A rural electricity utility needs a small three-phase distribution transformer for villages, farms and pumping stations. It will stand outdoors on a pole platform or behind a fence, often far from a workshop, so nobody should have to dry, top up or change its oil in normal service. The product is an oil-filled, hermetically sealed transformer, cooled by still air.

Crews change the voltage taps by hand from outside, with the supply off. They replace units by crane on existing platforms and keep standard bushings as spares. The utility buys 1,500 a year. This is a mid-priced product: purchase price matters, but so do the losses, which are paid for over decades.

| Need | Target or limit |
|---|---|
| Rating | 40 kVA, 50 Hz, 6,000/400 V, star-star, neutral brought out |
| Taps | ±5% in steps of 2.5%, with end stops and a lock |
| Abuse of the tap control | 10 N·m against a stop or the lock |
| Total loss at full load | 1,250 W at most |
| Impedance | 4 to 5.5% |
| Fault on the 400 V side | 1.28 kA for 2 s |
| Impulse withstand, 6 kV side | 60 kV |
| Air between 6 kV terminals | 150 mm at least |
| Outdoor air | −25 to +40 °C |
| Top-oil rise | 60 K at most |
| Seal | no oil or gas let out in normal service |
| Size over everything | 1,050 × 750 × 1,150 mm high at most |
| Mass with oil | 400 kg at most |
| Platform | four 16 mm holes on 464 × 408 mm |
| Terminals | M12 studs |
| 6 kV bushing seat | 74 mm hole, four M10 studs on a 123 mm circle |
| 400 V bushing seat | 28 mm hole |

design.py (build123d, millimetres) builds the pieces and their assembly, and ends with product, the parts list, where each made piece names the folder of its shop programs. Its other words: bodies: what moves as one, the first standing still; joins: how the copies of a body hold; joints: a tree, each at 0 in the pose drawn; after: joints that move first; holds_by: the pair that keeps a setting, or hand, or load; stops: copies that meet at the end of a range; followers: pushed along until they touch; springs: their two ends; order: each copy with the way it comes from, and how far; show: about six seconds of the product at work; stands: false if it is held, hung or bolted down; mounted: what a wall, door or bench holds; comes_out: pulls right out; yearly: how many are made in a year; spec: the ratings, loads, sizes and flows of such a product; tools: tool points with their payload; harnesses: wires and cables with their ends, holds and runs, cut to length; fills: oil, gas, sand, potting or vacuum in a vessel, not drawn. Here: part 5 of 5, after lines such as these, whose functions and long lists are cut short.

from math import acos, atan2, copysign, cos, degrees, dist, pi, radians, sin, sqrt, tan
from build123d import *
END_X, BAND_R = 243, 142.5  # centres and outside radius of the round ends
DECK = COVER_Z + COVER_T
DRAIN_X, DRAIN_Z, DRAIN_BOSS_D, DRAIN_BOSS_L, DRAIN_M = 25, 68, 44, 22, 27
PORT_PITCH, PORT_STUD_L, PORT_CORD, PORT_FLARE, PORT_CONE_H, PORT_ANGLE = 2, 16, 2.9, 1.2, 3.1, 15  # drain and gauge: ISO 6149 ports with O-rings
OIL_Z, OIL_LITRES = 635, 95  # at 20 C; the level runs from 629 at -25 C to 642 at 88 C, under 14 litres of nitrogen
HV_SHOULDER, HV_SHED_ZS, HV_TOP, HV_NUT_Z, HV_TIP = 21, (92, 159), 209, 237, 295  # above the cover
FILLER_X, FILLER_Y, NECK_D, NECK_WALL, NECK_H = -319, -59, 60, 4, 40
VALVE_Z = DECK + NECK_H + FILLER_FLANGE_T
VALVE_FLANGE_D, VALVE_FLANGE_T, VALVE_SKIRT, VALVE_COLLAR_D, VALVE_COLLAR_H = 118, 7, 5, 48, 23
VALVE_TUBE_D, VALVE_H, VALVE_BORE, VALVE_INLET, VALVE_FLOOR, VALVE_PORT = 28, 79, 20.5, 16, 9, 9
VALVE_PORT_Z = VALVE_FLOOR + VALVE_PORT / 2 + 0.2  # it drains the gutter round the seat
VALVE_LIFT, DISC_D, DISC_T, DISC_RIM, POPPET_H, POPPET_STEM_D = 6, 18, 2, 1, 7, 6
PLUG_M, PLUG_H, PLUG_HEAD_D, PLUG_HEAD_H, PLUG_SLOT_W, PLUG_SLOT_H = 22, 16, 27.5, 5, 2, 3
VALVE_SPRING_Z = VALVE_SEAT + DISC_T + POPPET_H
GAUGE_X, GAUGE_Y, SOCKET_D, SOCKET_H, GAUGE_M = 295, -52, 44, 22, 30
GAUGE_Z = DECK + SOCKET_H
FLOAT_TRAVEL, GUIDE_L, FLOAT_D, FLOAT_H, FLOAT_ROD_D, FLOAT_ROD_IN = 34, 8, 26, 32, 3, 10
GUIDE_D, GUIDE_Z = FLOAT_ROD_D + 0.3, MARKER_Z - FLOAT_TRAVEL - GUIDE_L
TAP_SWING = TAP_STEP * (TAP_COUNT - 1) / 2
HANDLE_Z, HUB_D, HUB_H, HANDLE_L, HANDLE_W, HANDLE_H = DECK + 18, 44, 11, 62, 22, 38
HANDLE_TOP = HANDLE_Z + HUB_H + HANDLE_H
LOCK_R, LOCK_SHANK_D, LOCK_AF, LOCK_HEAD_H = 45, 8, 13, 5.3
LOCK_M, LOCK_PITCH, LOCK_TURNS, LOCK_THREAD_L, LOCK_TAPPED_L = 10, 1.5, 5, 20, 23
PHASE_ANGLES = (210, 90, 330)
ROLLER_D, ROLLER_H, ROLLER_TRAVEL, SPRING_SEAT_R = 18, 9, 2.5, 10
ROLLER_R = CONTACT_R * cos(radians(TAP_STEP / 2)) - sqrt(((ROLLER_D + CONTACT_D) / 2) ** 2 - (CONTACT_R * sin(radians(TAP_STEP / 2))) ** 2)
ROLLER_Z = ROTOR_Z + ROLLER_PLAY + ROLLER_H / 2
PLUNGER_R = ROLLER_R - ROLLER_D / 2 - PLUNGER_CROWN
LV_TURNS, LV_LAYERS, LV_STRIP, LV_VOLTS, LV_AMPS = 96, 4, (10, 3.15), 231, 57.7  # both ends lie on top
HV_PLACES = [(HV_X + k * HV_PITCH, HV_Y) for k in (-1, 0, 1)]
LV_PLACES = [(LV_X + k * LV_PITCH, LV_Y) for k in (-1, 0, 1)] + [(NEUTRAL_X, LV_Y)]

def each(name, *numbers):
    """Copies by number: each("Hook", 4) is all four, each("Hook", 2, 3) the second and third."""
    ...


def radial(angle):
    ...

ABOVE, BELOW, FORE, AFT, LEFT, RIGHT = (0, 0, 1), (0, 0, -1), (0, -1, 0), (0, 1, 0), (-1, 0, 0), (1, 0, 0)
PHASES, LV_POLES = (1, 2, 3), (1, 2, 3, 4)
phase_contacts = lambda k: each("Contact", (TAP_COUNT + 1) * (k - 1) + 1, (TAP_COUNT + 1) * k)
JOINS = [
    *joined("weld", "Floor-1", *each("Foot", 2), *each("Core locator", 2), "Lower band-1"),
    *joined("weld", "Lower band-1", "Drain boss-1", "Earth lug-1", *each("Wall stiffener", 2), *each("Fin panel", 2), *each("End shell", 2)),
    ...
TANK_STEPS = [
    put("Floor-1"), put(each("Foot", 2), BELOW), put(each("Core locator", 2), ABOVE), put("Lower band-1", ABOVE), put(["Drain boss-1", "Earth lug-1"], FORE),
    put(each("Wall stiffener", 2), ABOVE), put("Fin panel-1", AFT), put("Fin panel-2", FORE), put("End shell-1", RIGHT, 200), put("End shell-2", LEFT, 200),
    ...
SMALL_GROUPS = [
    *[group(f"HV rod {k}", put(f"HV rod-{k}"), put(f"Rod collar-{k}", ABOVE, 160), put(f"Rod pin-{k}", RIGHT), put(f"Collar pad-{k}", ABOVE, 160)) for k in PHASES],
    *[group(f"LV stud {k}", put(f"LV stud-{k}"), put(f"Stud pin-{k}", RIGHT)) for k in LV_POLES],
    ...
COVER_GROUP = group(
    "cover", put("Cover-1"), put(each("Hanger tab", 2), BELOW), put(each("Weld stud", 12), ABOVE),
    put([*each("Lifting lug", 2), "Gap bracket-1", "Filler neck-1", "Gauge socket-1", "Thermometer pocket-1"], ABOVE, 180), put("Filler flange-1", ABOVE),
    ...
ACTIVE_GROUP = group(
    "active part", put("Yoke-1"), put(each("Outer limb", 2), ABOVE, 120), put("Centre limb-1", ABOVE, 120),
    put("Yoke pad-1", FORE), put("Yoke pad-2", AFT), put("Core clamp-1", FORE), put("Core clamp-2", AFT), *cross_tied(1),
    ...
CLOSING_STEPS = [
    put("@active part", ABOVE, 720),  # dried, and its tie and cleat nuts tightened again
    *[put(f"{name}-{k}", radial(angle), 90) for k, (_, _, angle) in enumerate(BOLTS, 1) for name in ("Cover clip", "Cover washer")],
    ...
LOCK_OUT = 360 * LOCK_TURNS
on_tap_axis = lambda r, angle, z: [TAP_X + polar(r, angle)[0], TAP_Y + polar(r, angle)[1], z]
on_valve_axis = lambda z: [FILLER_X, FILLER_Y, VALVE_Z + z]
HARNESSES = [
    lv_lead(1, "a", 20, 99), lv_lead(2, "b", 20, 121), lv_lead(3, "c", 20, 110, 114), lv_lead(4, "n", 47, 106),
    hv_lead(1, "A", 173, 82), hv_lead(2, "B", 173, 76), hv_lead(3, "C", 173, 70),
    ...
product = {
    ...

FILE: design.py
    "bodies": {
        "tank": ["Floor-1"],
        "tap": ["Tap handle-1", "Handle pin-1", "Striker pin-1", "Switch shaft-1", *each("Shaft O-ring", 2), "Rotor-1", "Rotor pin-1", "Rotor lid-1", *each("Lid screw", 3), *each("Contact spring", 3)],
        "lock": ["Lock screw-1"],
        **{f"bridge {k}": [f"Roller-{k}", f"Plunger-{k}"] for k in PHASES},
        "float": ["Float rod-1", "Float stop-1", "Float-1", "Marker-1"],
        "poppet": ["Poppet-1", "Valve disc-1"],
        "plug": ["Drain plug-1", "Drain O-ring-1", "Plug seal-1"],
    },
    "joins": JOINS,
    "joints": [
        {"name": "tap", "type": "hinge", "on": "tank", "moves": "tap", "at": on_tap_axis(0, 0, HANDLE_Z), "axis": ABOVE, "range": [-TAP_SWING, TAP_SWING],
         "after": {"lock": LOCK_OUT}, "holds_by": ["Lock screw-1", "Dial-1"]},
        {"name": "lock", "type": "screw", "on": "tap", "moves": "lock", "at": on_tap_axis(LOCK_R, -90, HANDLE_TOP), "axis": ABOVE, "pitch": LOCK_PITCH,
         "range": [0, 360 * LOCK_THREAD_L / LOCK_PITCH], "comes_out": True},
        *[{"name": f"bridge {k}", "type": "slide", "on": "tap", "moves": f"bridge {k}", "at": on_tap_axis(ROLLER_R, angle, ROLLER_Z), "axis": radial(angle), "range": [-ROLLER_TRAVEL, 0]}
          for k, angle in zip(PHASES, PHASE_ANGLES)],
        {"name": "oil level", "type": "slide", "on": "tank", "moves": "float", "at": [GAUGE_X, GAUGE_Y, GAUGE_Z + GUIDE_Z], "axis": ABOVE, "range": [-FLOAT_TRAVEL, 0], "holds_by": "load"},
        {"name": "relief", "type": "slide", "on": "tank", "moves": "poppet", "at": on_valve_axis(VALVE_SPRING_Z), "axis": ABOVE, "range": [0, VALVE_LIFT]},
        {"name": "drain", "type": "screw", "on": "tank", "moves": "plug", "at": [DRAIN_X, -BAND_R, DRAIN_Z], "axis": FORE, "pitch": PORT_PITCH,
         "range": [0, 360 * PORT_STUD_L / PORT_PITCH], "comes_out": True},
    ],
    "stops": [
        {"joint": "tap", "at": -TAP_SWING, "between": ["Striker pin-1", "Stop pin-1"]},
        {"joint": "tap", "at": TAP_SWING, "between": ["Striker pin-1", "Stop pin-2"]},
        {"joint": "lock", "at": 0, "between": ["Lock screw-1", "Tap handle-1"]},
        {"joint": "oil level", "at": 0, "between": ["Float stop-1", "Gauge body-1"]},
        {"joint": "oil level", "at": -FLOAT_TRAVEL, "between": ["Marker-1", "Gauge body-1"]},
        {"joint": "relief", "at": 0, "between": ["Valve disc-1", "Valve seat-1"]},
        {"joint": "relief", "at": VALVE_LIFT, "between": ["Poppet-1", "Spring plug-1"]},
        {"joint": "drain", "at": 0, "between": ["Drain plug-1", "Drain boss-1"]},
    ],
    "followers": [{"joint": f"bridge {k}", "between": [f"Roller-{k}", *phase_contacts(k)], "toward": 1} for k in PHASES],
    "springs": [
        {"copy": "Valve spring-1", "from": ["poppet", on_valve_axis(VALVE_SPRING_Z)], "to": ["tank", on_valve_axis(VALVE_H - PLUG_H)]},
        *[{"copy": f"Contact spring-{k}", "from": ["tap", on_tap_axis(SPRING_SEAT_R, angle, ROLLER_Z)], "to": [f"bridge {k}", on_tap_axis(PLUNGER_R, angle, ROLLER_Z)]}
          for k, angle in zip(PHASES, PHASE_ANGLES)],
    ],
    "harnesses": HARNESSES,
    "order": [*SMALL_GROUPS, COVER_GROUP, ACTIVE_GROUP, *TANK_STEPS, *CLOSING_STEPS],
    "show": [
        {"move": {"lock": LOCK_OUT}, "seconds": 1},
        {"move": {"tap": TAP_SWING}, "seconds": 0.8},
        {"move": {"tap": -TAP_SWING}, "seconds": 1.2},
        {"move": {"tap": 0}, "seconds": 0.8},
        {"move": {"lock": 0}, "seconds": 0.8},
        {"move": {"relief": VALVE_LIFT, "oil level": -FLOAT_TRAVEL}, "seconds": 0.8},
        {"move": {"relief": 0, "oil level": 0}, "seconds": 0.8},
    ],
    # Filled in a vacuum chamber, which is then flooded with dry nitrogen; this lifts the oil into the HV bushings. Sealed at 40 C, once the oil is saturated.
    # The cushion is 15% of the oil, and the walls give 0.09 litres a kPa: -30 kPa switched off at -25 C, +17 at rated load on a 40 C day (mean oil 74 C),
    # +24.5 at a top-oil rise of 60 K (mean 88 C). Beyond that the valve lets out gas, well above the oil.
    "fills": [{"in": "Floor-1", "of": "mineral oil", "litres": OIL_LITRES}],
    "stands": False,  # bolted down by its feet in service
    "mounted": each("Foot", 2),
    "spec": {
        "size": [916, 668, 1010], "grams": 300000,
        "volts": 6000, "amps": LV_AMPS, "hz": 50, "ka": 1.28, "bil_kv": 60, "watts_lost": 1110, "cooling": "ONAN",  # volts and bil_kv are the HV side's, amps and ka the 400 V side's
        "swap": {"pull": ABOVE, "grip": "Lifting lug-1", "release": "cover bolts", "live": False, "tools": True},
        "loads": [{"in": "Floor-1", "bar": 0.27}, *[{"on": name, "newtons": 1700, "way": ABOVE} for name in each("Lifting lug", 2)], {"joint": "tap", "newton_metres": 10}],
        "flows": [{"of": "nitrogen", "bar": 0.27, "in": on_valve_axis(-20), "out": [FILLER_X, FILLER_Y + VALVE_COLLAR_D / 2 - 2, VALVE_Z + VALVE_PORT_Z],
                   "open": {"relief": VALVE_LIFT}, "shut": {"relief": 0}, "bore": 4}],
        "mates": [
            ["Cover-1", "tank hole 1/250", [*LV_PLACES[0], DECK], ABOVE],
            ["Cover-1", "tank hole 24/250", [*HV_PLACES[1], DECK], ABOVE],
            ["LV porcelain-1", "bushing 1/250"],
            ["HV porcelain-2", "bushing 24/250"],  # a 12 kV bushing on the flange that it shares with the 24 kV size
            ["LV stud-1", "stud M12"],
            ["HV rod-1", "stud M12", [*HV_PLACES[0], DECK + HV_NUT_Z], ABOVE],  # the terminal above the cap
            ["Earth bolt-1", "stud M12"],
        ],
    },
}
